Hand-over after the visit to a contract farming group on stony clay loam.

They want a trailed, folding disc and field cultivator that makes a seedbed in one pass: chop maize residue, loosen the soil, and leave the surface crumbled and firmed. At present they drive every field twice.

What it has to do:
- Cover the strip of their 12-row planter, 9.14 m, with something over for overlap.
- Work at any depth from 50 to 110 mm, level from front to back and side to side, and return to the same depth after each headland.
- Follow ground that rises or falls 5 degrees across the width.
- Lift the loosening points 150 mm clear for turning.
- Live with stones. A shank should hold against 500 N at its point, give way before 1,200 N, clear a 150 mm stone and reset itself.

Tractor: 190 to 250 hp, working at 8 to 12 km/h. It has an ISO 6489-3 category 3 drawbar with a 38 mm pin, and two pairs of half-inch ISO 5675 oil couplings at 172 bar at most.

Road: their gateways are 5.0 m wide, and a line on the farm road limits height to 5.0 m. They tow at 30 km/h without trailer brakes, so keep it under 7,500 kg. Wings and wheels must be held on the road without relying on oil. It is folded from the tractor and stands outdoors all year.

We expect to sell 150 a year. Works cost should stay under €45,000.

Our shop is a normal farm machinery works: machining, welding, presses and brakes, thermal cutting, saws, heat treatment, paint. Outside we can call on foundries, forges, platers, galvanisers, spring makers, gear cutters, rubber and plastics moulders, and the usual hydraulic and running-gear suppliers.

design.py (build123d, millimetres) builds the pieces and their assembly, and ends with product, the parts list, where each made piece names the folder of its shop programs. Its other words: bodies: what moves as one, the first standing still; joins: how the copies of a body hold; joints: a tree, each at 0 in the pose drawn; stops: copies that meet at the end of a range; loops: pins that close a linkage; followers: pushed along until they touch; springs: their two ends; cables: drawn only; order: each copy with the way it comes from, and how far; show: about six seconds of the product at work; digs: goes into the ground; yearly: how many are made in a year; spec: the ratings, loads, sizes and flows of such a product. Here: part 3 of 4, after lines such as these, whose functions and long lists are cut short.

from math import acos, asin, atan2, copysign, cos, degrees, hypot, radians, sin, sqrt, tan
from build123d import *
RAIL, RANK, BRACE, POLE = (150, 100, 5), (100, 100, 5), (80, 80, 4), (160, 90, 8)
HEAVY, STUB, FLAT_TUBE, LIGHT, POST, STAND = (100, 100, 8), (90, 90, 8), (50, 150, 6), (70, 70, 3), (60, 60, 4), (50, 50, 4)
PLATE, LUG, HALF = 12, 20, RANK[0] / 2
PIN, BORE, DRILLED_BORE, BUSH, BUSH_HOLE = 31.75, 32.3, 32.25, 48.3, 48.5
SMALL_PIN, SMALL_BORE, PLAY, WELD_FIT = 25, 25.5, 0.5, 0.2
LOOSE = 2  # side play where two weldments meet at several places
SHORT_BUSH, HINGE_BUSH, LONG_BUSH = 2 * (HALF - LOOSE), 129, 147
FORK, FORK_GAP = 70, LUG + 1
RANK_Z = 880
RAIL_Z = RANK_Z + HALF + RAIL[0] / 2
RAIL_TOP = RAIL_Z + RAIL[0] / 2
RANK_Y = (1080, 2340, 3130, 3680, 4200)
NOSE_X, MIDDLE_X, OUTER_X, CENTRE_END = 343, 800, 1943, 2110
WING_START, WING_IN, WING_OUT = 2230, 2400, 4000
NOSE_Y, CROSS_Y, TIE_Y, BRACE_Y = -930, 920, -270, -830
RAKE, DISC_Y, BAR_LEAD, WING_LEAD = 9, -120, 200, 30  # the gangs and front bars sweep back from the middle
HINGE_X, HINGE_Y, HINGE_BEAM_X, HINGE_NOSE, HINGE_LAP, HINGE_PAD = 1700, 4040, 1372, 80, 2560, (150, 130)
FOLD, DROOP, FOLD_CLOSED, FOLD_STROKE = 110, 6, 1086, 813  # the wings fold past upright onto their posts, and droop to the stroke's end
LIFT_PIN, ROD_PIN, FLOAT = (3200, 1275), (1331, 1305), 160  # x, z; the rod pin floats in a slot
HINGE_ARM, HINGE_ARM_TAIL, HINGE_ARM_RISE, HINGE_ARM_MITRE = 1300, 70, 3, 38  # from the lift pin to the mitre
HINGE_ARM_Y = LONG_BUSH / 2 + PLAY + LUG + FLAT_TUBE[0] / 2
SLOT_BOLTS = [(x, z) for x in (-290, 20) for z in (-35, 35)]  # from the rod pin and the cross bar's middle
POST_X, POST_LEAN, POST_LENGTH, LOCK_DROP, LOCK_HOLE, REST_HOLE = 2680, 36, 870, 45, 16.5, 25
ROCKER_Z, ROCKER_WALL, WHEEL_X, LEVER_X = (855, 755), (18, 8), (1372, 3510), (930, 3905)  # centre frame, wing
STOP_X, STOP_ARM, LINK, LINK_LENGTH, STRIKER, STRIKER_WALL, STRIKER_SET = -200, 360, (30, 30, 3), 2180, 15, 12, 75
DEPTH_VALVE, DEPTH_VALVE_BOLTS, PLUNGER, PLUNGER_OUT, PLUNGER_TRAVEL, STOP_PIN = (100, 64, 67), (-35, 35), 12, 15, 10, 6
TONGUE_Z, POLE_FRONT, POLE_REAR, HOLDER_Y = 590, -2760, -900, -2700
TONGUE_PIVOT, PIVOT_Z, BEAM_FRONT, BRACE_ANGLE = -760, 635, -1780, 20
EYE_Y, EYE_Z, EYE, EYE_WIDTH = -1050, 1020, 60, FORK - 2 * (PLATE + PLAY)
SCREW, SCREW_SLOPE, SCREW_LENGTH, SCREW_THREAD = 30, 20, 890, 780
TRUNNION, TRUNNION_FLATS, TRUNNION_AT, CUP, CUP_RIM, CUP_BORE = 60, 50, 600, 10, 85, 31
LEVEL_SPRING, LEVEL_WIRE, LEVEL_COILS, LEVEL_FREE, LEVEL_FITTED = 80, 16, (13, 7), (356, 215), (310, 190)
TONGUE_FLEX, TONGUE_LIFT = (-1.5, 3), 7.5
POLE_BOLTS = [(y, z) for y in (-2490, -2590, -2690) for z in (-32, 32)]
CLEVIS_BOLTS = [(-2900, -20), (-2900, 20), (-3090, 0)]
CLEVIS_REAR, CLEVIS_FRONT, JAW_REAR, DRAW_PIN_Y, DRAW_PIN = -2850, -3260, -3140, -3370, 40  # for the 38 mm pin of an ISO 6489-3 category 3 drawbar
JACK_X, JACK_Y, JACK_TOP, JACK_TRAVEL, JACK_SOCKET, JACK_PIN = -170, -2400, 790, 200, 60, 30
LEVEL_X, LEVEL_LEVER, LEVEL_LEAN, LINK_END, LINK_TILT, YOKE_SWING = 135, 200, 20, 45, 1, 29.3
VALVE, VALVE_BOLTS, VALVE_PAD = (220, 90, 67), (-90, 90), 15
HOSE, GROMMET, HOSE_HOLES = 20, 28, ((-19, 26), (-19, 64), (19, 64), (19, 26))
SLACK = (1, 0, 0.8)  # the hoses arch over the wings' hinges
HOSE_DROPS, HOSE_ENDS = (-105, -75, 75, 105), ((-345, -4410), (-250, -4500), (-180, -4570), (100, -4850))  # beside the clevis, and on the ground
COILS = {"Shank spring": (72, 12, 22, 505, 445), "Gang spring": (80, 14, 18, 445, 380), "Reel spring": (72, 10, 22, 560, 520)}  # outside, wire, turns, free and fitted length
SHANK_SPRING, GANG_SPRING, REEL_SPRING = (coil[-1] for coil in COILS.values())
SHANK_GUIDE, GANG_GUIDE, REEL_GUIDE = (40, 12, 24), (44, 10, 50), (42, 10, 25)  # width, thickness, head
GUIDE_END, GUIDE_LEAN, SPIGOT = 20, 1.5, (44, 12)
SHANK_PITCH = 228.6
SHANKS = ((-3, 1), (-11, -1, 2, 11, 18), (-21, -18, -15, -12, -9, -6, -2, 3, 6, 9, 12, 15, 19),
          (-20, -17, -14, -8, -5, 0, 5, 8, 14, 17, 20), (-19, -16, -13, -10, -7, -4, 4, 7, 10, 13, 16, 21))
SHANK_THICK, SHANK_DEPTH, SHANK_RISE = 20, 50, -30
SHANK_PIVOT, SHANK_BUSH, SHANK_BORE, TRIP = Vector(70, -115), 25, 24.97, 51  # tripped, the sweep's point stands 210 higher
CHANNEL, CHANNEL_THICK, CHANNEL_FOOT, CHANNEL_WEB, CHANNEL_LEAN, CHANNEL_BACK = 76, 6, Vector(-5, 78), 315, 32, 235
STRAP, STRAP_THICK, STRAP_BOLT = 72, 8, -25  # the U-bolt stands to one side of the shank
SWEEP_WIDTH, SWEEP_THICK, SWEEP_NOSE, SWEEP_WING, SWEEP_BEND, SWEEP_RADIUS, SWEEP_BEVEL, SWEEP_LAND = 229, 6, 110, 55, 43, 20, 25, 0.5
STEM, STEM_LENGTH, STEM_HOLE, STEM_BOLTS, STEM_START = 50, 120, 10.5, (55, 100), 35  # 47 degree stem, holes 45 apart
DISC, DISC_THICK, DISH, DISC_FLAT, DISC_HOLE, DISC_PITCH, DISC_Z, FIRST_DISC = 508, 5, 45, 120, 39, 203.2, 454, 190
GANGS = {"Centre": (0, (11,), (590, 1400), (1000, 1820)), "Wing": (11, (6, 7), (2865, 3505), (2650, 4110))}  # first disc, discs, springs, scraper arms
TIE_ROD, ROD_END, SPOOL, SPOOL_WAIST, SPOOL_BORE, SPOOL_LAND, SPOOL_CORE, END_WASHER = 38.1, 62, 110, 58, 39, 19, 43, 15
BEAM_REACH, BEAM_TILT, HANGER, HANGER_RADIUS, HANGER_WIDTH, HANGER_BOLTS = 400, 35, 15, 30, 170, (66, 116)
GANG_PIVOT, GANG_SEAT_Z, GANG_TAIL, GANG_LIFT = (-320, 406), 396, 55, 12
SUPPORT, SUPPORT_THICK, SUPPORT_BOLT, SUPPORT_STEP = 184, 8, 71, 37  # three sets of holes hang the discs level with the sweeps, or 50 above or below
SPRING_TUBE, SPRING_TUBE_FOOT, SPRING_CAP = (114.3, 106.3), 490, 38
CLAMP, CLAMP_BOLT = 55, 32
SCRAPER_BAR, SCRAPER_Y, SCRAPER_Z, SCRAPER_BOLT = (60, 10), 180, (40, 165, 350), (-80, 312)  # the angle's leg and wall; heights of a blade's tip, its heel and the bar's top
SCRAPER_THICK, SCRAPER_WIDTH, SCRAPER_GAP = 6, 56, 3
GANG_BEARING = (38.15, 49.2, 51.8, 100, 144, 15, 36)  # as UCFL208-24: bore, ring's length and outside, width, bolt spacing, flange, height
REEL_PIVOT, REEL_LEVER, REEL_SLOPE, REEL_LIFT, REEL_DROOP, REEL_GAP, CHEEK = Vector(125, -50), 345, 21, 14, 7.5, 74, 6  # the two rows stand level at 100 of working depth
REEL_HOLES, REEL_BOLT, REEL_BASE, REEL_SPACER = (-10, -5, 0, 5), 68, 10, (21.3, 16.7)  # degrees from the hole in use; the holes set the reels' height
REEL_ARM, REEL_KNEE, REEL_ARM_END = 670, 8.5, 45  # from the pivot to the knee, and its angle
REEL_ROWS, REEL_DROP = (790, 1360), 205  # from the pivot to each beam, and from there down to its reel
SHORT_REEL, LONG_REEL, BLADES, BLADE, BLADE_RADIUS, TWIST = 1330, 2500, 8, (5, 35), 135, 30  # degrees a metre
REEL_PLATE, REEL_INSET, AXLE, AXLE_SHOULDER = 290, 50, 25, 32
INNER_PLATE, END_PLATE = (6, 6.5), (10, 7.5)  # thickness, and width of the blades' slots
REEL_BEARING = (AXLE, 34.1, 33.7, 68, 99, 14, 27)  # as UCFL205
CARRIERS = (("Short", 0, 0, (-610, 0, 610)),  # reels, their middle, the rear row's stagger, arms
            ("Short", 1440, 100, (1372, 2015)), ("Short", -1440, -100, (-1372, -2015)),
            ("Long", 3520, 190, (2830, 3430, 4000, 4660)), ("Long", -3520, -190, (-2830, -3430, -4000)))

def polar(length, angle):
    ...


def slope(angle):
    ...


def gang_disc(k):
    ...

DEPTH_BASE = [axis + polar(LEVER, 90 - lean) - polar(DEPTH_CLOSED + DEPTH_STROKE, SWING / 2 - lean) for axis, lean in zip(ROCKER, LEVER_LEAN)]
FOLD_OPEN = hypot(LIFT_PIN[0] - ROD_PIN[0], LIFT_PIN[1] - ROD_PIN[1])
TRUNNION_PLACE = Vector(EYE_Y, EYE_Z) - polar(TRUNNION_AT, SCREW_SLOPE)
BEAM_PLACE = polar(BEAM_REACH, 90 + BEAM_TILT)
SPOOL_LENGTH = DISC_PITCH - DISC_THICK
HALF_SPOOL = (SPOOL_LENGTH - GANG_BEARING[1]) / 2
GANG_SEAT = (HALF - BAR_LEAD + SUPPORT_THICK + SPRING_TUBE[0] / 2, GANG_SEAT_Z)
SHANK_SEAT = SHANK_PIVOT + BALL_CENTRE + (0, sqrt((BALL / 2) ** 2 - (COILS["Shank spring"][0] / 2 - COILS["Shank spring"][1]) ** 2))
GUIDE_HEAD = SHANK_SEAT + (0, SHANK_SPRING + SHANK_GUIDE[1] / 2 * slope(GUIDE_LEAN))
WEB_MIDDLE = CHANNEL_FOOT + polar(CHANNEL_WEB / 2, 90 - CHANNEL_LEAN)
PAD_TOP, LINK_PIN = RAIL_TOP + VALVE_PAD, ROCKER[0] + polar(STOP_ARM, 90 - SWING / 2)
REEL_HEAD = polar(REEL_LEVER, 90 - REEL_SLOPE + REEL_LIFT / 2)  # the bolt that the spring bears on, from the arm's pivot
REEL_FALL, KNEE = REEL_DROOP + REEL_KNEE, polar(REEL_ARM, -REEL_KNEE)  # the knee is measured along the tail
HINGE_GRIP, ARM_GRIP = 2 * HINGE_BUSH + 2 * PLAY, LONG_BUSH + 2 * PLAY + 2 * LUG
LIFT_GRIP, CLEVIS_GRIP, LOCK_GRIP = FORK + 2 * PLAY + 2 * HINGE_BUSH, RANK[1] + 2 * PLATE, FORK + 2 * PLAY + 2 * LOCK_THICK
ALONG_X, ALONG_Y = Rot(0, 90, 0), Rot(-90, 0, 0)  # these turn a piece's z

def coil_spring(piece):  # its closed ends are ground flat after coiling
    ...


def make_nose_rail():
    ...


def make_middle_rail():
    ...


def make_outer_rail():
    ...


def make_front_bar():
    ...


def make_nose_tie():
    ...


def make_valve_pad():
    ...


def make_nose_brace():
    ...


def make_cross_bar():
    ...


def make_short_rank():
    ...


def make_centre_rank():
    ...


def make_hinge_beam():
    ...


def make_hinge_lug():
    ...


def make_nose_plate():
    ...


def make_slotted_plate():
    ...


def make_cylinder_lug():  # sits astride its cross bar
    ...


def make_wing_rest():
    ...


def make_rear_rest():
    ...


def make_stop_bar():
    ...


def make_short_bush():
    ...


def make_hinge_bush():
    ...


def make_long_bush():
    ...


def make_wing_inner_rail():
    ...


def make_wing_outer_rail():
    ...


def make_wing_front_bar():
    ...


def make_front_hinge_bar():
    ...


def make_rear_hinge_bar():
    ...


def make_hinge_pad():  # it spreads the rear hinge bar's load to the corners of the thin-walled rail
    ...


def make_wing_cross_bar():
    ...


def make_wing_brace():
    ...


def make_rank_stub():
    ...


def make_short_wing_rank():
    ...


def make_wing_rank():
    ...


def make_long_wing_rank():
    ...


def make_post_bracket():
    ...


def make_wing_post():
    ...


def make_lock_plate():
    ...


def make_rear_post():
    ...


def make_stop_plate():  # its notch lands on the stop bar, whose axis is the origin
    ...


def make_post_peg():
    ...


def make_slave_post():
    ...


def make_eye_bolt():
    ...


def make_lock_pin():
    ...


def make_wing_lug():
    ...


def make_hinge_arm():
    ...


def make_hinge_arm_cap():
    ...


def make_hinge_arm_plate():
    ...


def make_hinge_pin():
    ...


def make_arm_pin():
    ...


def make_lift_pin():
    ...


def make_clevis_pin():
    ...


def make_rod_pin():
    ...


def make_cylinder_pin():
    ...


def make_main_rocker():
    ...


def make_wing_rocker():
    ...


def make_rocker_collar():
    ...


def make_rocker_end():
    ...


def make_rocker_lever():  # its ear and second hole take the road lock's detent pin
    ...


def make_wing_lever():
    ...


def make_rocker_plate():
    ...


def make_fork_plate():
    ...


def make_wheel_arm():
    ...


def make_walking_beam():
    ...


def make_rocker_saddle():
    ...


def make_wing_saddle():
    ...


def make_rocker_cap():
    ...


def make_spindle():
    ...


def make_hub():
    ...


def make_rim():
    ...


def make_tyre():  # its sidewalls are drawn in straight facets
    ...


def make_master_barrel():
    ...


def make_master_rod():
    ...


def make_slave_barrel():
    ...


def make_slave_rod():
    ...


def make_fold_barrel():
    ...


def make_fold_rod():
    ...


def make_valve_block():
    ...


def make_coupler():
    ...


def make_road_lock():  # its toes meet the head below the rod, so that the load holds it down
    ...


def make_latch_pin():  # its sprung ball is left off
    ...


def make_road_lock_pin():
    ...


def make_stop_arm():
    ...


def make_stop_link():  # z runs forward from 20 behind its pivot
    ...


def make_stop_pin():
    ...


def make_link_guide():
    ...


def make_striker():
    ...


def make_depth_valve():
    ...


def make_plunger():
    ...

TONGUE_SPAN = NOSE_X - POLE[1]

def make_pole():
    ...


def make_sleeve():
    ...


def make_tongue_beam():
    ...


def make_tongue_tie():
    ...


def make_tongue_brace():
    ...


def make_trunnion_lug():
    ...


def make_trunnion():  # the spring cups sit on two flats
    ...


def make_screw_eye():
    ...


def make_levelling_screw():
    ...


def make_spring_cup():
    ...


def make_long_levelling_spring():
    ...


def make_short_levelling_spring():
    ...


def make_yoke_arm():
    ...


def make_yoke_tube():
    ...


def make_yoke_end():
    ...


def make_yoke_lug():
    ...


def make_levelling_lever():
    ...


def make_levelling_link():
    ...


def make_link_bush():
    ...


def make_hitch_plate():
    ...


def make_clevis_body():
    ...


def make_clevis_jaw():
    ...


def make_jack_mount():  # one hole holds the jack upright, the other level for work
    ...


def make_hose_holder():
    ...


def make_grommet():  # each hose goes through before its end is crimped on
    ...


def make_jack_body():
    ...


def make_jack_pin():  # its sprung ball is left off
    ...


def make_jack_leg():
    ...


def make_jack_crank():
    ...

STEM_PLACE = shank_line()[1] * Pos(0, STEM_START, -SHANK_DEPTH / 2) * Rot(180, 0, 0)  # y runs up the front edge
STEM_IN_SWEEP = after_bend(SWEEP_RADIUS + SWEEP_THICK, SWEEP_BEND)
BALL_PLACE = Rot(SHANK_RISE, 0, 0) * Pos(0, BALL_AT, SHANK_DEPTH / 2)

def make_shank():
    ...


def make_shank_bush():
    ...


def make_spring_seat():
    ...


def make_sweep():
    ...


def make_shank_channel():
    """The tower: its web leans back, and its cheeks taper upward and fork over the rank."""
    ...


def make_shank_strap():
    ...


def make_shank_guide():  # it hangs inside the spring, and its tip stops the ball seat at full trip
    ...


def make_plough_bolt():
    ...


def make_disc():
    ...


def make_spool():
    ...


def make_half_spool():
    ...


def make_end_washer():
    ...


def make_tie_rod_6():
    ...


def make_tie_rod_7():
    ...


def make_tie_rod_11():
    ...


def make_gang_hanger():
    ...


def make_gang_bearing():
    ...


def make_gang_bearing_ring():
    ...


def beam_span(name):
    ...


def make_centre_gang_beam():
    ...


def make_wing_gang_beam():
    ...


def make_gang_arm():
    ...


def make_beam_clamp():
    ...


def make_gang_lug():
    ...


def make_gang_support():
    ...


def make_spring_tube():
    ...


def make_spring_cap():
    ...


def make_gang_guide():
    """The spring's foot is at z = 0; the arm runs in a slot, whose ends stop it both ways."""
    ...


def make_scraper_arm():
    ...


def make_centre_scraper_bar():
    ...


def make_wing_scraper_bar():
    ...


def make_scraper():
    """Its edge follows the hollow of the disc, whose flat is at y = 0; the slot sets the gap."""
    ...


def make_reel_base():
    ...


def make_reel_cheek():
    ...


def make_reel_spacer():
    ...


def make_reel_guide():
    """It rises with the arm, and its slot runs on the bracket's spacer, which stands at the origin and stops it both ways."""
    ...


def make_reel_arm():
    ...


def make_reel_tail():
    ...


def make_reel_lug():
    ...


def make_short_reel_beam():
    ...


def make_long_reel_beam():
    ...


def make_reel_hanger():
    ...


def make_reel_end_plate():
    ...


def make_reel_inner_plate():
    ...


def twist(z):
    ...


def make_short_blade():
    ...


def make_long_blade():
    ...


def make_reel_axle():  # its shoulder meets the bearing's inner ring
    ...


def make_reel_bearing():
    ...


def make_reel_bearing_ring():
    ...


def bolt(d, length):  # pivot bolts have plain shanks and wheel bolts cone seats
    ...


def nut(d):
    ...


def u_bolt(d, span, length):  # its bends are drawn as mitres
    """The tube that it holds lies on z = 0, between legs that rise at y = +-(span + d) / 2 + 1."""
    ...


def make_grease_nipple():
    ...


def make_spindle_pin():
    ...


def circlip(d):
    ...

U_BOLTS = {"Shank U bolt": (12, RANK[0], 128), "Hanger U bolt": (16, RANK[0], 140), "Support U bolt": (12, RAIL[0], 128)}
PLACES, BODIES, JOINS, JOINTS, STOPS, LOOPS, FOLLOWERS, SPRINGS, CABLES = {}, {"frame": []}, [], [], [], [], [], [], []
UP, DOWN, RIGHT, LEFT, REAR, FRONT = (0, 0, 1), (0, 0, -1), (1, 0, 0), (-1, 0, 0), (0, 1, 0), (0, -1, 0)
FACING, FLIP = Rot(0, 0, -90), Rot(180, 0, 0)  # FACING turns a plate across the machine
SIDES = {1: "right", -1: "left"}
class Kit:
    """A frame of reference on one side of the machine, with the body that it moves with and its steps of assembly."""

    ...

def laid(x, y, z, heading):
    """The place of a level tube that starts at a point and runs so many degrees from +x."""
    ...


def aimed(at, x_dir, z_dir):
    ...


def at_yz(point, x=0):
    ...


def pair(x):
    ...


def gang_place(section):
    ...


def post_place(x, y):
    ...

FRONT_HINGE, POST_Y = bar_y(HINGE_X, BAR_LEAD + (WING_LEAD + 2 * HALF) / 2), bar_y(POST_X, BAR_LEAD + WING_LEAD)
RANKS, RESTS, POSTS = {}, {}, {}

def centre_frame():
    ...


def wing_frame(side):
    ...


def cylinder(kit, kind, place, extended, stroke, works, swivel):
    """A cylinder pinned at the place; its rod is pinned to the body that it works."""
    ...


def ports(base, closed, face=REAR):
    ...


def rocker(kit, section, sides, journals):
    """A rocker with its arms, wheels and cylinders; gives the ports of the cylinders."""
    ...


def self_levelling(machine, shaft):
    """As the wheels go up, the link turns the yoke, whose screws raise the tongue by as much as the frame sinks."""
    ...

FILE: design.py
def levelling_screw(kit, side):
    """A spring each side of the trunnion cushions the tongue, and is preloaded to 9 kN."""
    # the two nuts also set the tongue from 2 degrees down to 12 up, but have no joint here
    axis = kit.at(Pos(NOSE_X, EYE_Y, EYE_Z) * Rot(90 + SCREW_SLOPE, 0, 0), kit.name("trunnion"), side)
    axis.put("Trunnion", aimed((0, 0, TRUNNION_AT), REAR, RIGHT), RIGHT, 130)
    screw = axis.aside(body=kit.name("levelling screw"))
    screw.put("Levelling screw", weld=[screw.put("Screw eye")])
    rear, front = TRUNNION_AT - TRUNNION_FLATS / 2 - 2 * CUP - LEVEL_FITTED[0], TRUNNION_AT + TRUNNION_FLATS / 2
    screw.put("Levelling nut", Pos(0, 0, rear) * FLIP, UP, SCREW_LENGTH)
    for on, z, size, length, bodies in ((screw, rear, "Long", LEVEL_FITTED[0], (screw.body, axis.body)), (axis, front, "Short", LEVEL_FITTED[1], (axis.body, screw.body))):
        if on is axis:
            axis.take(screw, DOWN, 350)
        on.at(body=bodies[0]).put("Spring cup", Pos(0, 0, z), UP, SCREW_LENGTH - z + 20)
        coil = on.at(body=axis.body).put(size + " levelling spring", Pos(0, 0, z + CUP), UP, SCREW_LENGTH - z + 20)
        on.at(body=bodies[1]).put("Spring cup", Pos(0, 0, z + 2 * CUP + length) * FLIP, UP, SCREW_LENGTH - z - length + 20)
        SPRINGS.append({"copy": coil, "from": [bodies[0], axis.point(0, 0, z + CUP)], "to": [bodies[1], axis.point(0, 0, z + CUP + length)]})
    axis.at(body=screw.body).put("Levelling nut", Pos(0, 0, front + 2 * CUP + LEVEL_FITTED[1]), UP, 70)
    screw.joint("yoke", range=[-YOKE_SWING - 15, 5])
    axis.joint(screw.body, (0, 0, TRUNNION_AT), UP, "slide", range=[-25, 13], holds_by="load", after={"jack leg": JACK_TRAVEL, "rocker 1": 0})
    LOOPS.append({"between": [kit.body, axis.body], "at": axis.point(0, 0, TRUNNION_AT), "axis": RIGHT})

def jack(kit):
    """With its pin out it swings level, clear of the soil."""
    body = kit.at(Pos(JACK_X, JACK_Y, 0), "jack")
    leg, crank = body.at(body="jack leg"), body.at(Pos(0, 0, JACK_TOP - 35), "jack crank")
    unit = [body.copy("Jack body"), leg.copy("Jack leg"), crank.copy("Jack crank")]
    body.step(unit, LEFT, 100)
    pin = kit.at(Pos(-POLE[1] / 2 - JACK_PIN, JACK_Y, TONGUE_Z - JACK_SOCKET / 2), "jack pin")
    detent = pin.put("Jack pin")
    body.joint(kit.body, (0, 0, TONGUE_Z), LEFT, holds_by=[detent, unit[0]], after={leg.body: JACK_TRAVEL, pin.body: 100})
    pin.joint(kit.body, axis=UP, kind="slide", range=[0, 100], stops=[(0, detent, unit[0])], comes_out=True)
    leg.joint(body.body, (0, 0, 400), UP, "slide", range=[0, JACK_TRAVEL], holds_by=unit[:2])  # the crank drives it by the jack's own screw
    crank.joint(body.body, axis=REAR, holds_by=[unit[0], unit[2]])


def tongue(machine):
    kit = machine.aside(body="tongue")
    pole = kit.put("Pole", laid(0, POLE_FRONT, TONGUE_Z, 90))
    kit.put("Sleeve", [Pos(0, y, TONGUE_Z + z) * ALONG_X for y, z in POLE_BOLTS], RIGHT, 100, weld=[pole])
    for side in SIDES:
        half = kit.at(side=side)
        ties = [half.put("Tongue tie", laid(POLE[1] / 2, POLE_REAR - 60, PIVOT_Z - 10, 0), weld=[pole]),
                half.put("Tongue brace", laid(POLE[1] / 2, BEAM_FRONT + 50 - TONGUE_SPAN * slope(BRACE_ANGLE), PIVOT_Z - 10, BRACE_ANGLE), weld=[pole])]
        beam = half.put("Tongue beam", laid(NOSE_X, BEAM_FRONT, PIVOT_Z, 90), weld=ties)
        half.put("Short bush", Pos(NOSE_X, TONGUE_PIVOT, PIVOT_Z) * ALONG_X, RIGHT, weld=[beam])
        half.put("Trunnion lug", [Pos(NOSE_X + k * (POLE[1] + PLATE) / 2, TRUNNION_PLACE.X, TRUNNION_PLACE.Y) for k in (1, -1)], weld=[beam])
    kit.put("Jack mount", aimed((-POLE[1] / 2, JACK_Y, TONGUE_Z), REAR, LEFT), LEFT, weld=[pole])
    on_pole = kit.at(Pos(0, HOLDER_Y, TONGUE_Z + POLE[0] / 2))
    holder = on_pole.put("Hose holder", FACING, weld=[pole])
    on_pole.put("Grommet", [Pos(x, 0, z) * ALONG_Y for x, z in HOSE_HOLES], FRONT, 30, snap=[holder])
    for side in SIDES:
        levelling_screw(kit, side)
    grip = POLE[1] + 2 * PLATE
    for side in SIDES:
        kit.put("Hitch plate", Pos(side * (grip - PLATE) / 2, 0, TONGUE_Z), (side, 0, 0), 50)
    kit.bolted(16, 140, grip, [Pos(grip / 2, y, TONGUE_Z + z) * ALONG_X for y, z in POLE_BOLTS])
    clevis = kit.aside()
    body = clevis.put("Clevis body", laid(0, CLEVIS_FRONT, TONGUE_Z, 90))
    for k in (1, -1):
        clevis.put("Clevis jaw", Pos(0, DRAW_PIN_Y, TONGUE_Z + k * (POLE[1] + LUG) / 2) * ALONG_X, (0, 0, k), weld=[body])
    kit.take(clevis, FRONT, 350)
    kit.bolted(16, 140, grip, [Pos(grip / 2, y, TONGUE_Z + z) * ALONG_X for y, z in CLEVIS_BOLTS])
    machine.take(kit, FRONT, 500)
    for side in SIDES:
        machine.at(side=side).pinned("Clevis pin", CLEVIS_GRIP, Pos(NOSE_X, TONGUE_PIVOT, PIVOT_Z) * ALONG_X)
        machine.at(body="yoke", side=side).pinned("Cylinder pin", FORK, Pos(NOSE_X, EYE_Y, EYE_Z) * ALONG_X)
    jack(machine.at(body=kit.body))
    kit.joint("frame", (0, TONGUE_PIVOT, PIVOT_Z), LEFT, range=[TONGUE_FLEX[0], TONGUE_FLEX[1] + TONGUE_LIFT], after={"jack leg": JACK_TRAVEL})


def spring(kit, piece, place, *bodies):
    """A coil that is slid onto its guide from its foot, between the bodies at its foot and its head."""
    seat, length = kit.at(place), COILS[piece][-1]
    SPRINGS.append({"copy": seat.put(piece, way=DOWN, travel=length + 85), "from": [bodies[0], seat.point(0, 0, 0)], "to": [bodies[1], seat.point(0, 0, length)]})


def shank_unit(kit, rank, slide):
    tower, arm = kit.aside(), kit.aside(at_yz(SHANK_PIVOT), kit.name("shank"))
    channel_ = tower.put("Shank channel", at_yz(WEB_MIDDLE) * Rot(-CHANNEL_LEAN, 0, 0))
    tower.put("Shank strap", Pos(0, HALF + STRAP_THICK / 2, 0), DOWN, 200, weld=[channel_])
    guide = tower.put("Shank guide", at_yz(GUIDE_HEAD) * Rot(-GUIDE_LEAN, 0, 0), REAR, 100, weld=[channel_])
    kit.take(tower, [(slide, 0, 0)] * bool(slide) + [(0, 70, 0), (0, 0, -500)])
    kit.u_bolted("Shank U bolt", 2 * HALF + STRAP_THICK, Pos(STRAP_BOLT, -HALF, 0) * ALONG_Y)
    spring(kit, "Shank spring", at_yz(SHANK_SEAT), arm.body, kit.body)
    shank = arm.put("Shank")
    arm.put("Shank bush", ALONG_X, RIGHT, 80, press=[shank])
    seat = arm.at(BALL_PLACE).put("Spring seat", travel=30)
    stem = arm.at(STEM_PLACE)
    stem.put("Sweep", STEM_IN_SWEEP.inverse(), FRONT, 120)
    stem.put("Plough bolt", [Pos(0, y, SWEEP_THICK) for y in STEM_BOLTS], UP, 75)
    stem.put("Lock nut M10", [Pos(0, y, -SHANK_DEPTH) * FLIP for y in STEM_BOLTS], DOWN, 30)
    kit.take(arm, DOWN, 200)
    grip = CHANNEL + 2 * CHANNEL_THICK
    kit.bolted(16, 110, grip, [at_yz(SHANK_PIVOT, grip / 2) * ALONG_X])  # pivot nuts are run up until they touch
    arm.joint(kit.body, range=[0, TRIP], stops=[(0, shank, rank), (TRIP, seat, guide)], holds_by="load")


def disc_gang(beam, first, discs):
    """Discs, spools and two bearings on a tie rod, U-bolted under the beam."""
    axis = aimed((gang_disc(first), 0, 0), (0, *tuple(polar(1, BEAM_TILT))[:2]), RIGHT)
    stack = beam.aside(axis, beam.name("gang"))
    length, hangers = (discs - 1) * DISC_PITCH, []

    def thread(piece, z, turn=Location()):
        stack.put(piece, Pos(0, 0, z) * turn, UP, length - z + 150)

    stack.put(f"Tie rod {discs}")
    stack.put("Gang nut", Pos(0, 0, -END_WASHER) * FLIP, DOWN, 60)
    thread("End washer", -END_WASHER)
    for k in range(discs):
        z = k * DISC_PITCH + DISC_THICK
        thread("Disc", z - DISC_THICK)
        if k in (0, discs - 2):
            thread("Half spool", z)
            hangers.append(Pos(0, 0, z + HALF_SPOOL - 2))
            bearing = stack.aside(hangers[-1], beam.body)
            bearing.put("Gang hanger")
            bearing.step([bearing.copy("Gang bearing"), bearing.at(body=stack.body).copy("Gang bearing ring")], UP, 60)
            bearing.put("Bolt M14x30", [Pos(0, side * GANG_BEARING[4] / 2, GANG_BEARING[5]) for side in (1, -1)], UP, 40)
            stack.take(bearing, UP, length - z + 200)
            thread("Half spool", z + SPOOL_LENGTH, FLIP)
        elif k < discs - 1:
            thread("Spool", z)
    thread("End washer", length + DISC_THICK)
    thread("Gang nut", length + DISC_THICK + END_WASHER)
    beam.at(axis).take(stack, FRONT, 500)
    for hanger in hangers:
        for z in HANGER_BOLTS:
            beam.u_bolted("Hanger U bolt", 2 * HALF + HANGER, axis * hanger * aimed((0, BEAM_REACH + HALF, -z), UP, FRONT), [(0, 0, 30), (0, 500, 0)])
    stack.joint(beam.body, axis=UP)


def gang_support(kit, s, beam):
    """A spring in its housing, U-bolted behind the front bar; gives the guide."""
    support, seat = kit.aside(), Pos(s, *GANG_SEAT)
    back = support.put("Gang support", Pos(s, HALF - BAR_LEAD + SUPPORT_THICK / 2, RAIL_Z - DISC_Z))
    housing = support.put("Spring tube", Pos(s, GANG_SEAT[0], SPRING_TUBE_FOOT), REAR, 50, weld=[back])
    guide = support.put("Gang guide", seat, UP, 520, weld=[housing])
    support.put("Spring cap", seat * Pos(0, 0, GANG_SPRING + GANG_GUIDE[2]), UP, 50, weld=[housing])
    kit.take(support, REAR, 100)
    for x in (-SUPPORT_BOLT, SUPPORT_BOLT):
        kit.u_bolted("Support U bolt", 2 * HALF + SUPPORT_THICK, Pos(s + x, -HALF - BAR_LEAD, RAIL_Z - DISC_Z) * ALONG_Y, [(0, 0, 140), (0, 600, 0)])
    spring(kit, "Gang spring", seat, beam, kit.body)
    return guide


def gang_beam(kit, section):
    first, gangs, supports, scrapers = GANGS[section]
    beam, (start, end), tilted = kit.aside(body=kit.name("gang beam")), beam_span(section), at_yz(BEAM_PLACE) * Rot(BEAM_TILT, 0, 0)
    guide = [gang_support(kit, s, beam.body) for s in supports][-1]
    beam.put(section + " gang beam", Pos(start, 0, 0) * tilted * ALONG_X)
    for s in supports:
        rocking = beam.aside(Pos(s, 0, 0))
        arm = rocking.put("Gang arm")
        rocking.put("Beam clamp", tilted * Pos(LUG / 2, 0, -HALF - PLATE / 2) * ALONG_X, RIGHT, 50, weld=[arm])
        beam.take(rocking, RIGHT, end - s + 30)
    comb, discs = beam.aside(), [gang_disc(first + k) for k in range(sum(gangs))]
    bar = comb.put(section + " scraper bar", Pos((discs[0] + discs[-1]) / 2 + SCRAPER_BOLT[0], SCRAPER_Y, SCRAPER_Z[2]) * ALONG_Y)
    for s in scrapers:
        comb.put("Beam clamp", tilted * Pos(s + PLATE / 2, 0, -HALF - PLATE / 2) * ALONG_X, RIGHT, 50, weld=[comb.put("Scraper arm", Pos(s, 0, 0), FRONT, 50, weld=[bar])])
    beam.take(comb, REAR, 300)
    for s in [s + LUG / 2 for s in supports] + [s + PLATE / 2 for s in scrapers]:
        beam.u_bolted("Hanger U bolt", 2 * HALF + PLATE, tilted * Pos(s + CLAMP_BOLT, 0, HALF) * FLIP)
    for k, count in enumerate(gangs):
        disc_gang(beam, first + sum(gangs[:k]), count)
    face = SCRAPER_Y + SCRAPER_BAR[1]
    beam.put("Scraper", [Pos(s, face + SCRAPER_THICK / 2, 0) * FACING for s in discs], [(-25, 0, 0), (0, 200, 0)], None)
    beam.put("Bolt M10x20", [Pos(s + SCRAPER_BOLT[0], face + SCRAPER_THICK, SCRAPER_BOLT[1]) * ALONG_Y for s in discs], REAR, 60)
    kit.take(beam, [(0, -44, 0), (0, 0, -600)])
    grip = LUG + 2 * LOOSE + 2 * PLATE
    kit.bolted(20, 80, grip, [Pos(s + grip / 2, *GANG_PIVOT) * ALONG_X for s in supports])
    beam.joint(kit.body, (supports[-1], *GANG_PIVOT), range=[0, GANG_LIFT], stops=[(angle, arm, guide) for angle in (0, GANG_LIFT)], holds_by="load")


def reel(carrier, size, place):
    length, bays = (SHORT_REEL, 2) if size == "Short" else (LONG_REEL, 3)
    kit, end, ends = carrier.aside(place * ALONG_X, carrier.name("reel")), length / 2 - REEL_INSET, (Location(), FLIP)
    first = kit.put(size + " blade")
    plates = [kit.at(twist(end * (1 - 2 * k / bays))).put("Reel inner plate" if k % bays else "Reel end plate", way=LEFT, travel=60, weld=[first]) for k in range(bays + 1)]
    axles = [kit.at(turn).put("Reel axle", Pos(0, 0, end - END_PLATE[0] / 2), UP, 40, weld=[plate_]) for turn, plate_ in zip(ends, plates[::bays])]
    kit.put(size + " blade", [Rot(0, 0, k * 360 / BLADES) for k in range(1, BLADES)], UP, length, weld=plates)
    kit.steps[-1].update(lead=360 / TWIST * 1000, at=kit.point(0, 0, 0))
    carrier.take(kit, DOWN, 250)
    for turn, axle in zip(ends, axles):
        bearing = carrier.at(place * ALONG_X * turn * Pos(0, 0, length / 2))
        bearing.step([bearing.copy("Reel bearing"), bearing.at(body=kit.body).copy("Reel bearing ring", press=[axle])], UP, 50)
        bearing.put("Bolt M14x30", [Pos(0, k * REEL_BEARING[4] / 2, REEL_BEARING[5]) for k in (1, -1)], UP, 40)
    kit.joint(carrier.body, axis=UP)


def reel_carrier(kit, size, middle, stagger, xs):
    length, pivot, slant = LONG_REEL if size == "Long" else SHORT_REEL, at_yz(REEL_PIVOT), at_yz(REEL_HEAD) * Rot(-REEL_SLOPE, 0, 0)
    for x in xs:
        bracket = kit.aside(Pos(x, 0, 0))
        base = bracket.put("Reel base", Pos(0, HALF + REEL_BASE / 2, 0))
        bracket.put("Reel cheek", [pivot * cheek for cheek in pair((REEL_GAP + CHEEK) / 2)], REAR, 50, weld=[base])
        kit.take(bracket, REAR, 100)
        for side in SIDES:
            kit.u_bolted("Shank U bolt", 2 * HALF + REEL_BASE, Pos(x + side * REEL_BOLT, -HALF, 0) * ALONG_Y)
    carrier = kit.aside(pivot, kit.name("reel carrier"))
    rows = [carrier.at(Rot(-REEL_DROOP, 0, 0) * Pos(x, y, KNEE.Y - LIGHT[0])) for x, y in zip((middle, middle + stagger), REEL_ROWS)]
    along = Pos(HANGER - length / 2, 0, 0) * ALONG_X
    beams = [rows[0].put(size + " reel beam", along)]
    tails = carrier.put("Reel tail", [Rot(-REEL_DROOP, 0, 0) * at_yz(KNEE, x) * ALONG_Y for x in xs], weld=beams)
    beams.append(rows[1].put(size + " reel beam", along, DOWN, weld=tails))
    for x, tail in zip(xs, tails):
        arm = carrier.put("Reel arm", Rot(-REEL_FALL, 0, 0) * Pos(x, -REEL_ARM_END, 0) * ALONG_Y, FRONT, 50, weld=[tail])
        guide = carrier.put("Reel guide", Pos(x, 0, 0) * slant, weld=[carrier.put("Reel lug", Pos(x, 0, 0), weld=[arm])])
    for row, beam in zip(rows, beams):
        row.put("Reel hanger", [end * Pos(0, 0, -REEL_DROP) for end in pair((length - HANGER) / 2)], DOWN, 100, weld=[beam])
    for row in rows:
        reel(row, size, Pos(0, 0, -REEL_DROP))
    for x in xs:
        spring(carrier, "Reel spring", Pos(x, 0, 0) * slant * Pos(0, REEL_SPACER[0] / 2, 0) * ALONG_Y, kit.body, carrier.body)
        stop = carrier.at(body=kit.body).put("Reel spacer", at_yz(REEL_HEAD, x) * ALONG_X, RIGHT, 80)
    kit.take(carrier, REAR, 300)
    grip = REEL_GAP + 2 * CHEEK
    kit.bolted(20, 120, grip, [at_yz(REEL_PIVOT, x + grip / 2) * ALONG_X for x in xs])
    kit.bolted(16, 110, grip, [at_yz(REEL_PIVOT + REEL_HEAD, x + grip / 2) * ALONG_X for x in xs])
    carrier.joint(kit.body, (xs[0], 0, 0), range=[0, REEL_LIFT], stops=[(angle, guide, stop) for angle in (0, REEL_LIFT)], holds_by="load")

def wing(machine, side):
    """A wing with its hinges, hinge arms and fold cylinder; gives the cylinder's ports."""
    centre, frame = machine.at(side=side), wing_frame(side)
    kit, arms = centre.at(body=frame.body), centre.at(Pos(0, CROSS_Y, 0), centre.name("hinge arms"))
    rod_pin = centre.at(Pos(ROD_PIN[0], CROSS_Y, ROD_PIN[1]), centre.name("rod pin"))
    slot = centre.put("Slotted plate", [rod_pin.origin * FACING * cheek for cheek in pair(HALF + PLATE / 2)])[0]
    centre.bolted(20, 160, CLEVIS_GRIP, [Pos(ROD_PIN[0] + x, CROSS_Y - CLEVIS_GRIP / 2, RAIL_Z + z) * ALONG_Y * FLIP for x, z in SLOT_BOLTS])
    centre.take(frame, UP, 600)
    centre.pinned("Hinge pin", HINGE_GRIP, Pos(HINGE_X, FRONT_HINGE, RAIL_Z) * ALONG_Y)
    centre.pinned("Clevis pin", CLEVIS_GRIP, Pos(HINGE_X, HINGE_Y, RAIL_Z) * ALONG_Y)
    stowed = post_place(POST_X, POST_Y) * Pos(POST[0] / 2, 0, POST_LENGTH / 2) * ALONG_X * FLIP
    kit.at(stowed).put("Lock pin", travel=110, snap=[POSTS[side]])
    place = aimed((LIFT_PIN[0], CROSS_Y, LIFT_PIN[1]), FRONT, (ROD_PIN[0] - LIFT_PIN[0], 0, ROD_PIN[1] - LIFT_PIN[1]))
    base, unit = cylinder(kit, "Fold", place, FOLD_OPEN - FOLD_CLOSED, FOLD_STROKE, rod_pin.body, 15)
    for k in (1, -1):
        arm = arms.aside()
        along = Pos(LIFT_PIN[0], k * HINGE_ARM_Y, LIFT_PIN[1]) * Rot(0, HINGE_ARM_RISE, 0) * aimed((HINGE_ARM_TAIL, 0, 0), REAR, LEFT)
        tube_ = arm.put("Hinge arm", along)
        arm.put("Hinge arm cap", along * Pos(0, 0, HINGE_ARM + HINGE_ARM_TAIL) * Rot(HINGE_ARM_MITRE, 0, 0) * Pos(0, 0, FLAT_TUBE[2] / 2), weld=[tube_])
        arm.put("Hinge arm plate", Pos(HINGE_X, k * (HINGE_ARM_Y - FLAT_TUBE[0] / 2 - LUG / 2), RAIL_Z) * FACING, (0, -k, 0), weld=[tube_])
        arm.put("Hinge bush", Pos(LIFT_PIN[0], k * (FORK / 2 + PLAY + HINGE_BUSH / 2), LIFT_PIN[1]) * ALONG_Y, (0, k, 0), weld=[tube_])
        arms.take(arm, (0, k, 0), 100)
    arms.pinned("Lift pin", LIFT_GRIP, Pos(LIFT_PIN[0], 0, LIFT_PIN[1]) * ALONG_Y)
    arms.pinned("Arm pin", ARM_GRIP, Pos(HINGE_X, 0, RAIL_Z) * ALONG_Y)
    pin = rod_pin.pinned("Rod pin", CLEVIS_GRIP, ALONG_Y)
    swing = {"range": [-DROOP, FOLD], "after": {rod_pin.body: 0}}  # it droops where the ground falls away under its wheels
    rod_pin.joint("frame", axis=LEFT, kind="slide", range=[0, FLOAT], stops=[(z, pin, slot) for z in (0, FLOAT)], holds_by="load")
    arms.joint("frame", (HINGE_X, 0, RAIL_Z), FRONT, **swing)
    LOOPS.append({"between": [kit.body, arms.body], "at": arms.point(LIFT_PIN[0], 0, LIFT_PIN[1]), "axis": REAR})
    # on the road, the pin that is stowed in the front post goes through its lock plates and its rest
    kit.joint("frame", (HINGE_X, HINGE_Y, RAIL_Z), FRONT, stops=[(FOLD, POSTS[side], RESTS[side])], holds_by=unit, **swing)
    return ports(base, FOLD_CLOSED)


def hoses(machine, fold, master, slave):
    """Two hoses feed the masters, through the depth valve and each in series with its slave, and two feed the fold cylinders."""
    # their end fittings, and the straps that tie them to the frame, are left off
    top, port_z = TONGUE_Z + POLE[0] / 2, PAD_TOP + VALVE[2] / 2

    def hose(*through):
        CABLES.append({"d": HOSE, "finish": "black rubber", "through": [list(point) for point in through]})

    def via(kit, x, y, z, way=RIGHT):
        return kit.body, kit.point(x, y, z), kit.way(way)

    for k, ((x, z), drop, end) in enumerate(zip(HOSE_HOLES, HOSE_DROPS, HOSE_ENDS)):
        machine.put("Coupler", Pos(*end, 14) * ALONG_Y * FLIP)
        inlet = (-45 + 30 * k, TIE_Y - VALVE[1] / 2, port_z) if k else (STOP_X, TIE_Y - DEPTH_VALVE[1] / 2, port_z)
        on_ground = (((*end, 14), REAR), ((-115 + 40 * k, -3720, 25), REAR), ((drop, -3450, 330), (0, 0.4, 1)))
        on_tongue = (((drop, -3200, top + 15), (0, 1, 0.3)), ((x, HOLDER_Y, top + z), REAR), ((x, -1850, top + z), REAR))
        on_frame = (((x, -1000, top + 270 + z), (0, 1, 0.45)), (inlet, REAR))
        hose(*[(body, point, way) for body, path in (("frame", on_ground), ("tongue", on_tongue), ("frame", on_frame)) for point, way in path])
    hose(*[via(machine, x, TIE_Y, port_z) for x in (STOP_X + DEPTH_VALVE[0] / 2, -VALVE[0] / 2)])
    for side in SIDES:
        centre, wing_ = machine.at(side=side), machine.at(body=SIDES[side] + " wing", side=side)
        high, low, over = RAIL_TOP + 70, RAIL_TOP + 15, LIFT_PIN[1] + 125
        for k, port in enumerate((master[side][0], fold[side][1], fold[side][0], slave[side][1])):
            y = 660 - 25 * k
            run = [via(centre, 12 + 21 * k, TIE_Y + VALVE[1] / 2, port_z, REAR), via(centre, 620, y - 120, high, (1, 0.6, 0))]
            run += [via(centre, 1450, y, high, SLACK)] * (k > 0) + [via(wing_, WING_IN, y, low)] * (k > 1)
            if k in (1, 2):
                run.append(via(wing_, abs(port[1][0]) - 130, CROSS_Y - HINGE_ARM_Y - 45, over + 55, (0.8, 1, 0.3)))
            if k == 3:
                run += [via(wing_, LEVER_X[1] - 450, y + 60, low, (1, 0.4, 0)), via(wing_, LEVER_X[1] - 230, 1100, DEPTH_BASE[1].Y - 40, (0.1, 1, 0.15))]
            hose(*run, port)
        body, outlet, inward = master[side][1]
        hose((body, outlet, [-v for v in inward]), via(centre, 1250, 1250, over - 50, (1, 0, 0.3)), via(wing_, WING_IN, 1250, low), via(wing_, LEVER_X[1] - 450, 1100, low + 30, (1, -0.3, 0.1)), slave[side][0])


machine = Kit("frame")
machine.steps += centre_frame().steps
master = rocker(machine, "Centre", SIDES, (MIDDLE_X, OUTER_X))
machine.put("Valve block", Pos(0, TIE_Y, PAD_TOP))
machine.put("Bolt M12x80", [Pos(x, TIE_Y, PAD_TOP + VALVE[2]) for x in VALVE_BOLTS], UP, 90)
self_levelling(machine, "rocker 1")
tongue(machine)
fold, slave = {}, {}
for side in SIDES:
    gang_beam(machine.at(gang_place("Centre"), side=side), "Centre")
    fold[side] = wing(machine, side)
    on_wing = machine.at(body=SIDES[side] + " wing", side=side)
    slave.update(rocker(on_wing, "Wing", [side], (WING_IN, WING_OUT)))
    gang_beam(on_wing.at(gang_place("Wing")), "Wing")
hoses(machine, fold, master, slave)


def section_at(x):
    return "frame" if abs(x) < CENTRE_END else SIDES[1 if x > 0 else -1] + " wing"


for size, middle, stagger, xs in CARRIERS:
    reel_carrier(machine.at(Pos(0, RANK_Y[4], RANK_Z), section_at(middle)), size, middle, stagger, xs)
for y, numbers in zip(RANK_Y, SHANKS):
    for n in numbers:
        x, slide = n * SHANK_PITCH, copysign(100, n) if abs(n) in (4, 11) else 0  # four towers are slid along their rank, past a brace or a stop bar
        shank_unit(machine.at(Pos(x, y, RANK_Z), section_at(x)), RANKS[section_at(x), y][-1 if x > WING_OUT else 0], slide)


def copies(piece, shape):
    return [place * shape for place in PLACES[piece]]


if __name__ == "__main__":
    assembly = Compound(children=[
        *copies("Centre rank", make_centre_rank()),  # Centre rank
        *copies("Nose rail", make_nose_rail()),  # Nose rail
        *copies("Short rank", make_short_rank()),  # Short rank
        *copies("Nose tie", make_nose_tie()),  # Nose tie
        *copies("Valve pad", make_valve_pad()),  # Valve pad
        *copies("Link guide", make_link_guide()),  # Link guide
        *copies("Front bar", make_front_bar()),  # Front bar
        *copies("Middle rail", make_middle_rail()),  # Middle rail
        *copies("Outer rail", make_outer_rail()),  # Outer rail
        *copies("Cross bar", make_cross_bar()),  # Cross bar
        *copies("Nose plate", make_nose_plate()),  # Nose plate
        *copies("Nose brace", make_nose_brace()),  # Nose brace
        *copies("Hinge beam", make_hinge_beam()),  # Hinge beam
        *copies("Hinge lug", make_hinge_lug()),  # Hinge lug
        *copies("Hinge bush", make_hinge_bush()),  # Hinge bush
        *copies("Long bush", make_long_bush()),  # Long bush
        *copies("Cylinder lug", make_cylinder_lug()),  # Cylinder lug
        *copies("Wing rest", make_wing_rest()),  # Wing rest
        *copies("Rear rest", make_rear_rest()),  # Rear rest
        *copies("Stop bar", make_stop_bar()),  # Stop bar
        *copies("Rocker saddle", make_rocker_saddle()),  # Rocker saddle
        *copies("Gang lug", make_gang_lug()),  # Gang lug
        *copies("Main rocker", make_main_rocker()),  # Main rocker
        *copies("Stop arm", make_stop_arm()),  # Stop arm
        *copies("Levelling lever", make_levelling_lever()),  # Levelling lever
        *copies("Rocker lever", make_rocker_lever()),  # Rocker lever
        *copies("Rocker plate", make_rocker_plate()),  # Rocker plate
        *copies("Wheel arm", make_wheel_arm()),  # Wheel arm
        *copies("Fork plate", make_fork_plate()),  # Fork plate
        *copies("Rocker collar", make_rocker_collar()),  # Rocker collar
        *copies("Rocker end", make_rocker_end()),  # Rocker end
        *copies("Rocker cap", make_rocker_cap()),  # Rocker cap
        *copies("Bolt M16x50", bolt(16, 50)),  # Bolt M16x50
        *copies("Grease nipple", make_grease_nipple()),  # Grease nipple
        *copies("Walking beam", make_walking_beam()),  # Walking beam
        *copies("Short bush", make_short_bush()),  # Short bush
        *copies("Spindle", make_spindle()),  # Spindle
        *copies("Hub", make_hub()),  # Hub
        *copies("Spindle pin", make_spindle_pin()),  # Spindle pin
        *copies("Clevis pin", make_clevis_pin()),  # Clevis pin
        *copies("Circlip", circlip(PIN)),  # Circlip
        *copies("Rim", make_rim()),  # Rim
        *copies("Tyre", make_tyre()),  # Tyre
        *copies("Bolt M14x20", bolt(14, 20)),  # Bolt M14x20
        *copies("Master barrel", make_master_barrel()),  # Master barrel
        *copies("Master rod", make_master_rod()),  # Master rod
        *copies("Cylinder pin", make_cylinder_pin()),  # Cylinder pin
        *copies("Small circlip", circlip(SMALL_PIN)),  # Small circlip
        *copies("Road lock", make_road_lock()),  # Road lock
        *copies("Road lock pin", make_road_lock_pin()),  # Road lock pin
        *copies("Latch pin", make_latch_pin()),  # Latch pin
        *copies("Depth valve", make_depth_valve()),  # Depth valve
        *copies("Plunger", make_plunger()),  # Plunger
        *copies("Bolt M12x80", bolt(12, 80)),  # Bolt M12x80
        *copies("Stop link", make_stop_link()),  # Stop link
        *copies("Striker", make_striker()),  # Striker
        *copies("Bolt M8x20", bolt(8, 20)),  # Bolt M8x20
        *copies("Stop pin", make_stop_pin()),  # Stop pin
        *copies("Bolt M12x60", bolt(12, 60)),  # Bolt M12x60
        *copies("Lock nut M12", nut(12)),  # Lock nut M12
        *copies("Valve block", make_valve_block()),  # Valve block
        *copies("Yoke tube", make_yoke_tube()),  # Yoke tube
        *copies("Yoke lug", make_yoke_lug()),  # Yoke lug
        *copies("Yoke arm", make_yoke_arm()),  # Yoke arm
        *copies("Yoke end", make_yoke_end()),  # Yoke end
        *copies("Levelling link", make_levelling_link()),  # Levelling link
        *copies("Link bush", make_link_bush()),  # Link bush
        *copies("Pole", make_pole()),  # Pole
        *copies("Sleeve", make_sleeve()),  # Sleeve
        *copies("Tongue tie", make_tongue_tie()),  # Tongue tie
        *copies("Tongue brace", make_tongue_brace()),  # Tongue brace
        *copies("Tongue beam", make_tongue_beam()),  # Tongue beam
        *copies("Trunnion lug", make_trunnion_lug()),  # Trunnion lug
        *copies("Jack mount", make_jack_mount()),  # Jack mount
        *copies("Hose holder", make_hose_holder()),  # Hose holder
        *copies("Grommet", make_grommet()),  # Grommet
        *copies("Trunnion", make_trunnion()),  # Trunnion
        *copies("Screw eye", make_screw_eye()),  # Screw eye
        *copies("Levelling screw", make_levelling_screw()),  # Levelling screw
        *copies("Levelling nut", nut(SCREW)),  # Levelling nut
        *copies("Spring cup", make_spring_cup()),  # Spring cup
        *copies("Long levelling spring", make_long_levelling_spring()),  # Long levelling spring
        *copies("Short levelling spring", make_short_levelling_spring()),  # Short levelling spring
        *copies("Hitch plate", make_hitch_plate()),  # Hitch plate
        *copies("Bolt M16x140", bolt(16, 140)),  # Bolt M16x140
        *copies("Lock nut M16", nut(16)),  # Lock nut M16
        *copies("Clevis body", make_clevis_body()),  # Clevis body
        *copies("Clevis jaw", make_clevis_jaw()),  # Clevis jaw
        *copies("Jack body", make_jack_body()),  # Jack body
        *copies("Jack leg", make_jack_leg()),  # Jack leg
        *copies("Jack crank", make_jack_crank()),  # Jack crank
        *copies("Jack pin", make_jack_pin()),  # Jack pin
        *copies("Gang support", make_gang_support()),  # Gang support
        *copies("Spring tube", make_spring_tube()),  # Spring tube
        *copies("Gang guide", make_gang_guide()),  # Gang guide
        *copies("Spring cap", make_spring_cap()),  # Spring cap
        *copies("Support U bolt", u_bolt(*U_BOLTS["Support U bolt"])),  # Support U bolt
        *copies("Gang spring", coil_spring("Gang spring")),  # Gang spring
        *copies("Centre gang beam", make_centre_gang_beam()),  # Centre gang beam
        *copies("Gang arm", make_gang_arm()),  # Gang arm
        *copies("Beam clamp", make_beam_clamp()),  # Beam clamp
        *copies("Centre scraper bar", make_centre_scraper_bar()),  # Centre scraper bar
        *copies("Scraper arm", make_scraper_arm()),  # Scraper arm
        *copies("Hanger U bolt", u_bolt(*U_BOLTS["Hanger U bolt"])),  # Hanger U bolt
        *copies("Tie rod 11", make_tie_rod_11()),  # Tie rod 11
        *copies("Gang nut", nut(TIE_ROD)),  # Gang nut
        *copies("End washer", make_end_washer()),  # End washer
        *copies("Disc", make_disc()),  # Disc
        *copies("Half spool", make_half_spool()),  # Half spool
        *copies("Gang hanger", make_gang_hanger()),  # Gang hanger
        *copies("Gang bearing", make_gang_bearing()),  # Gang bearing
        *copies("Gang bearing ring", make_gang_bearing_ring()),  # Gang bearing ring
        *copies("Bolt M14x30", bolt(14, 30)),  # Bolt M14x30
        *copies("Spool", make_spool()),  # Spool
        *copies("Scraper", make_scraper()),  # Scraper
        *copies("Bolt M10x20", bolt(10, 20)),  # Bolt M10x20
        *copies("Bolt M20x80", bolt(20, 80)),  # Bolt M20x80
        *copies("Lock nut M20", nut(20)),  # Lock nut M20
        *copies("Wing front bar", make_wing_front_bar()),  # Wing front bar
        *copies("Wing inner rail", make_wing_inner_rail()),  # Wing inner rail
        *copies("Wing outer rail", make_wing_outer_rail()),  # Wing outer rail
        *copies("Short wing rank", make_short_wing_rank()),  # Short wing rank
        *copies("Wing rank", make_wing_rank()),  # Wing rank
        *copies("Long wing rank", make_long_wing_rank()),  # Long wing rank
        *copies("Rank stub", make_rank_stub()),  # Rank stub
        *copies("Wing cross bar", make_wing_cross_bar()),  # Wing cross bar
        *copies("Wing brace", make_wing_brace()),  # Wing brace
        *copies("Front hinge bar", make_front_hinge_bar()),  # Front hinge bar
        *copies("Hinge pad", make_hinge_pad()),  # Hinge pad
        *copies("Rear hinge bar", make_rear_hinge_bar()),  # Rear hinge bar
        *copies("Wing lug", make_wing_lug()),  # Wing lug
        *copies("Slave post", make_slave_post()),  # Slave post
        *copies("Wing saddle", make_wing_saddle()),  # Wing saddle
        *copies("Wing post", make_wing_post()),  # Wing post
        *copies("Lock plate", make_lock_plate()),  # Lock plate
        *copies("Post peg", make_post_peg()),  # Post peg
        *copies("Post bracket", make_post_bracket()),  # Post bracket
        *copies("Rear post", make_rear_post()),  # Rear post
        *copies("Stop plate", make_stop_plate()),  # Stop plate
        *copies("Slotted plate", make_slotted_plate()),  # Slotted plate
        *copies("Bolt M20x160", bolt(20, 160)),  # Bolt M20x160
        *copies("Hinge pin", make_hinge_pin()),  # Hinge pin
        *copies("Lock pin", make_lock_pin()),  # Lock pin
        *copies("Fold barrel", make_fold_barrel()),  # Fold barrel

        *copies("Fold rod", make_fold_rod()),  # Fold rod
        *copies("Hinge arm", make_hinge_arm()),  # Hinge arm
        *copies("Hinge arm cap", make_hinge_arm_cap()),  # Hinge arm cap
        *copies("Hinge arm plate", make_hinge_arm_plate()),  # Hinge arm plate
        *copies("Lift pin", make_lift_pin()),  # Lift pin
        *copies("Arm pin", make_arm_pin()),  # Arm pin
        *copies("Rod pin", make_rod_pin()),  # Rod pin
        *copies("Wing rocker", make_wing_rocker()),  # Wing rocker
        *copies("Wing lever", make_wing_lever()),  # Wing lever
        *copies("Eye bolt", make_eye_bolt()),  # Eye bolt
        *copies("Slave barrel", make_slave_barrel()),  # Slave barrel
        *copies("Slave rod", make_slave_rod()),  # Slave rod
        *copies("Wing gang beam", make_wing_gang_beam()),  # Wing gang beam
        *copies("Wing scraper bar", make_wing_scraper_bar()),  # Wing scraper bar
        *copies("Tie rod 6", make_tie_rod_6()),  # Tie rod 6
        *copies("Tie rod 7", make_tie_rod_7()),  # Tie rod 7
        *copies("Coupler", make_coupler()),  # Coupler
        *copies("Reel base", make_reel_base()),  # Reel base
        *copies("Reel cheek", make_reel_cheek()),  # Reel cheek
        *copies("Shank U bolt", u_bolt(*U_BOLTS["Shank U bolt"])),  # Shank U bolt
        *copies("Short reel beam", make_short_reel_beam()),  # Short reel beam
        *copies("Reel tail", make_reel_tail()),  # Reel tail
        *copies("Reel arm", make_reel_arm()),  # Reel arm
        *copies("Reel lug", make_reel_lug()),  # Reel lug
        *copies("Reel guide", make_reel_guide()),  # Reel guide
        *copies("Reel hanger", make_reel_hanger()),  # Reel hanger
        *copies("Short blade", make_short_blade()),  # Short blade
        *copies("Reel end plate", make_reel_end_plate()),  # Reel end plate
        *copies("Reel inner plate", make_reel_inner_plate()),  # Reel inner plate
        *copies("Reel axle", make_reel_axle()),  # Reel axle
        *copies("Reel bearing", make_reel_bearing()),  # Reel bearing
        *copies("Reel bearing ring", make_reel_bearing_ring()),  # Reel bearing ring
        *copies("Reel spring", coil_spring("Reel spring")),  # Reel spring
        *copies("Reel spacer", make_reel_spacer()),  # Reel spacer
        *copies("Bolt M20x120", bolt(20, 120)),  # Bolt M20x120
        *copies("Bolt M16x110", bolt(16, 110)),  # Bolt M16x110
        *copies("Long reel beam", make_long_reel_beam()),  # Long reel beam
        *copies("Long blade", make_long_blade()),  # Long blade
        *copies("Shank channel", make_shank_channel()),  # Shank channel
        *copies("Shank strap", make_shank_strap()),  # Shank strap
        *copies("Shank guide", make_shank_guide()),  # Shank guide
        *copies("Shank spring", coil_spring("Shank spring")),  # Shank spring
        *copies("Shank", make_shank()),  # Shank
        *copies("Shank bush", make_shank_bush()),  # Shank bush
        *copies("Spring seat", make_spring_seat()),  # Spring seat
        *copies("Sweep", make_sweep()),  # Sweep
        *copies("Plough bolt", make_plough_bolt()),  # Plough bolt
        *copies("Lock nut M10", nut(10)),  # Lock nut M10
    ])

DARK, PALE, ZINC, BLACK = "#2b2d2e paint", "#d9d9d4 paint", "zinc steel", "black paint"
OTHER_MAKES = {  # all other made pieces are S355 in dark paint
    ("alloy steel 42CrMo4", BLACK): ("Sweep", "Shank"),
    ("steel C45", BLACK): ("Tie rod 6", "Tie rod 7", "Tie rod 11", "Spring seat", "Disc"),
    ("spring steel", BLACK): tuple(COILS),
    ("spring steel", "grey paint"): ("Long levelling spring", "Short levelling spring"),
    ("ductile iron", BLACK): ("Spool", "Half spool"),
    ("alloy steel 42CrMo4", ZINC): ("Hinge pin", "Arm pin", "Lift pin", "Clevis pin", "Rod pin", "Cylinder pin", "Road lock pin"),  # from quenched and tempered bar
    ("steel C45", ZINC): ("Trunnion", "Spring cup"),
    ("structural steel S355", ZINC): ("Levelling screw", "Screw eye", "Striker", "Reel spacer"),
    ("structural steel S355", PALE): ("Short blade", "Long blade", "Reel end plate", "Reel inner plate", "Reel axle"),
}


def unit(name, finish, **grams):
    return {piece.replace("_", " "): {"bought": name, "material": "steel", "finish": finish, "grams": g} for piece, g in grams.items()}


def thread(male, d, pitch, x, y, z0, z1):
    return {"male": male, "d": d, "pitch": pitch, "from": [x, y, z0], "to": [x, y, z1]}


PIECES = {piece: {"folder": piece.lower().replace(" ", "_"), "material": "structural steel S355", "finish": DARK} for piece in PLACES}
for (material, finish), names in OTHER_MAKES.items():
    for piece in names:
        PIECES[piece].update(material=material, finish=finish)
for piece in PLACES:
    standard = {"Bolt": "ISO4017", "Lock nut": "ISO10511"}.get(piece.rpartition(" ")[0])
    if standard:
        PIECES[piece] = {"bought": standard + " " + piece.split()[-1], "finish": ZINC}
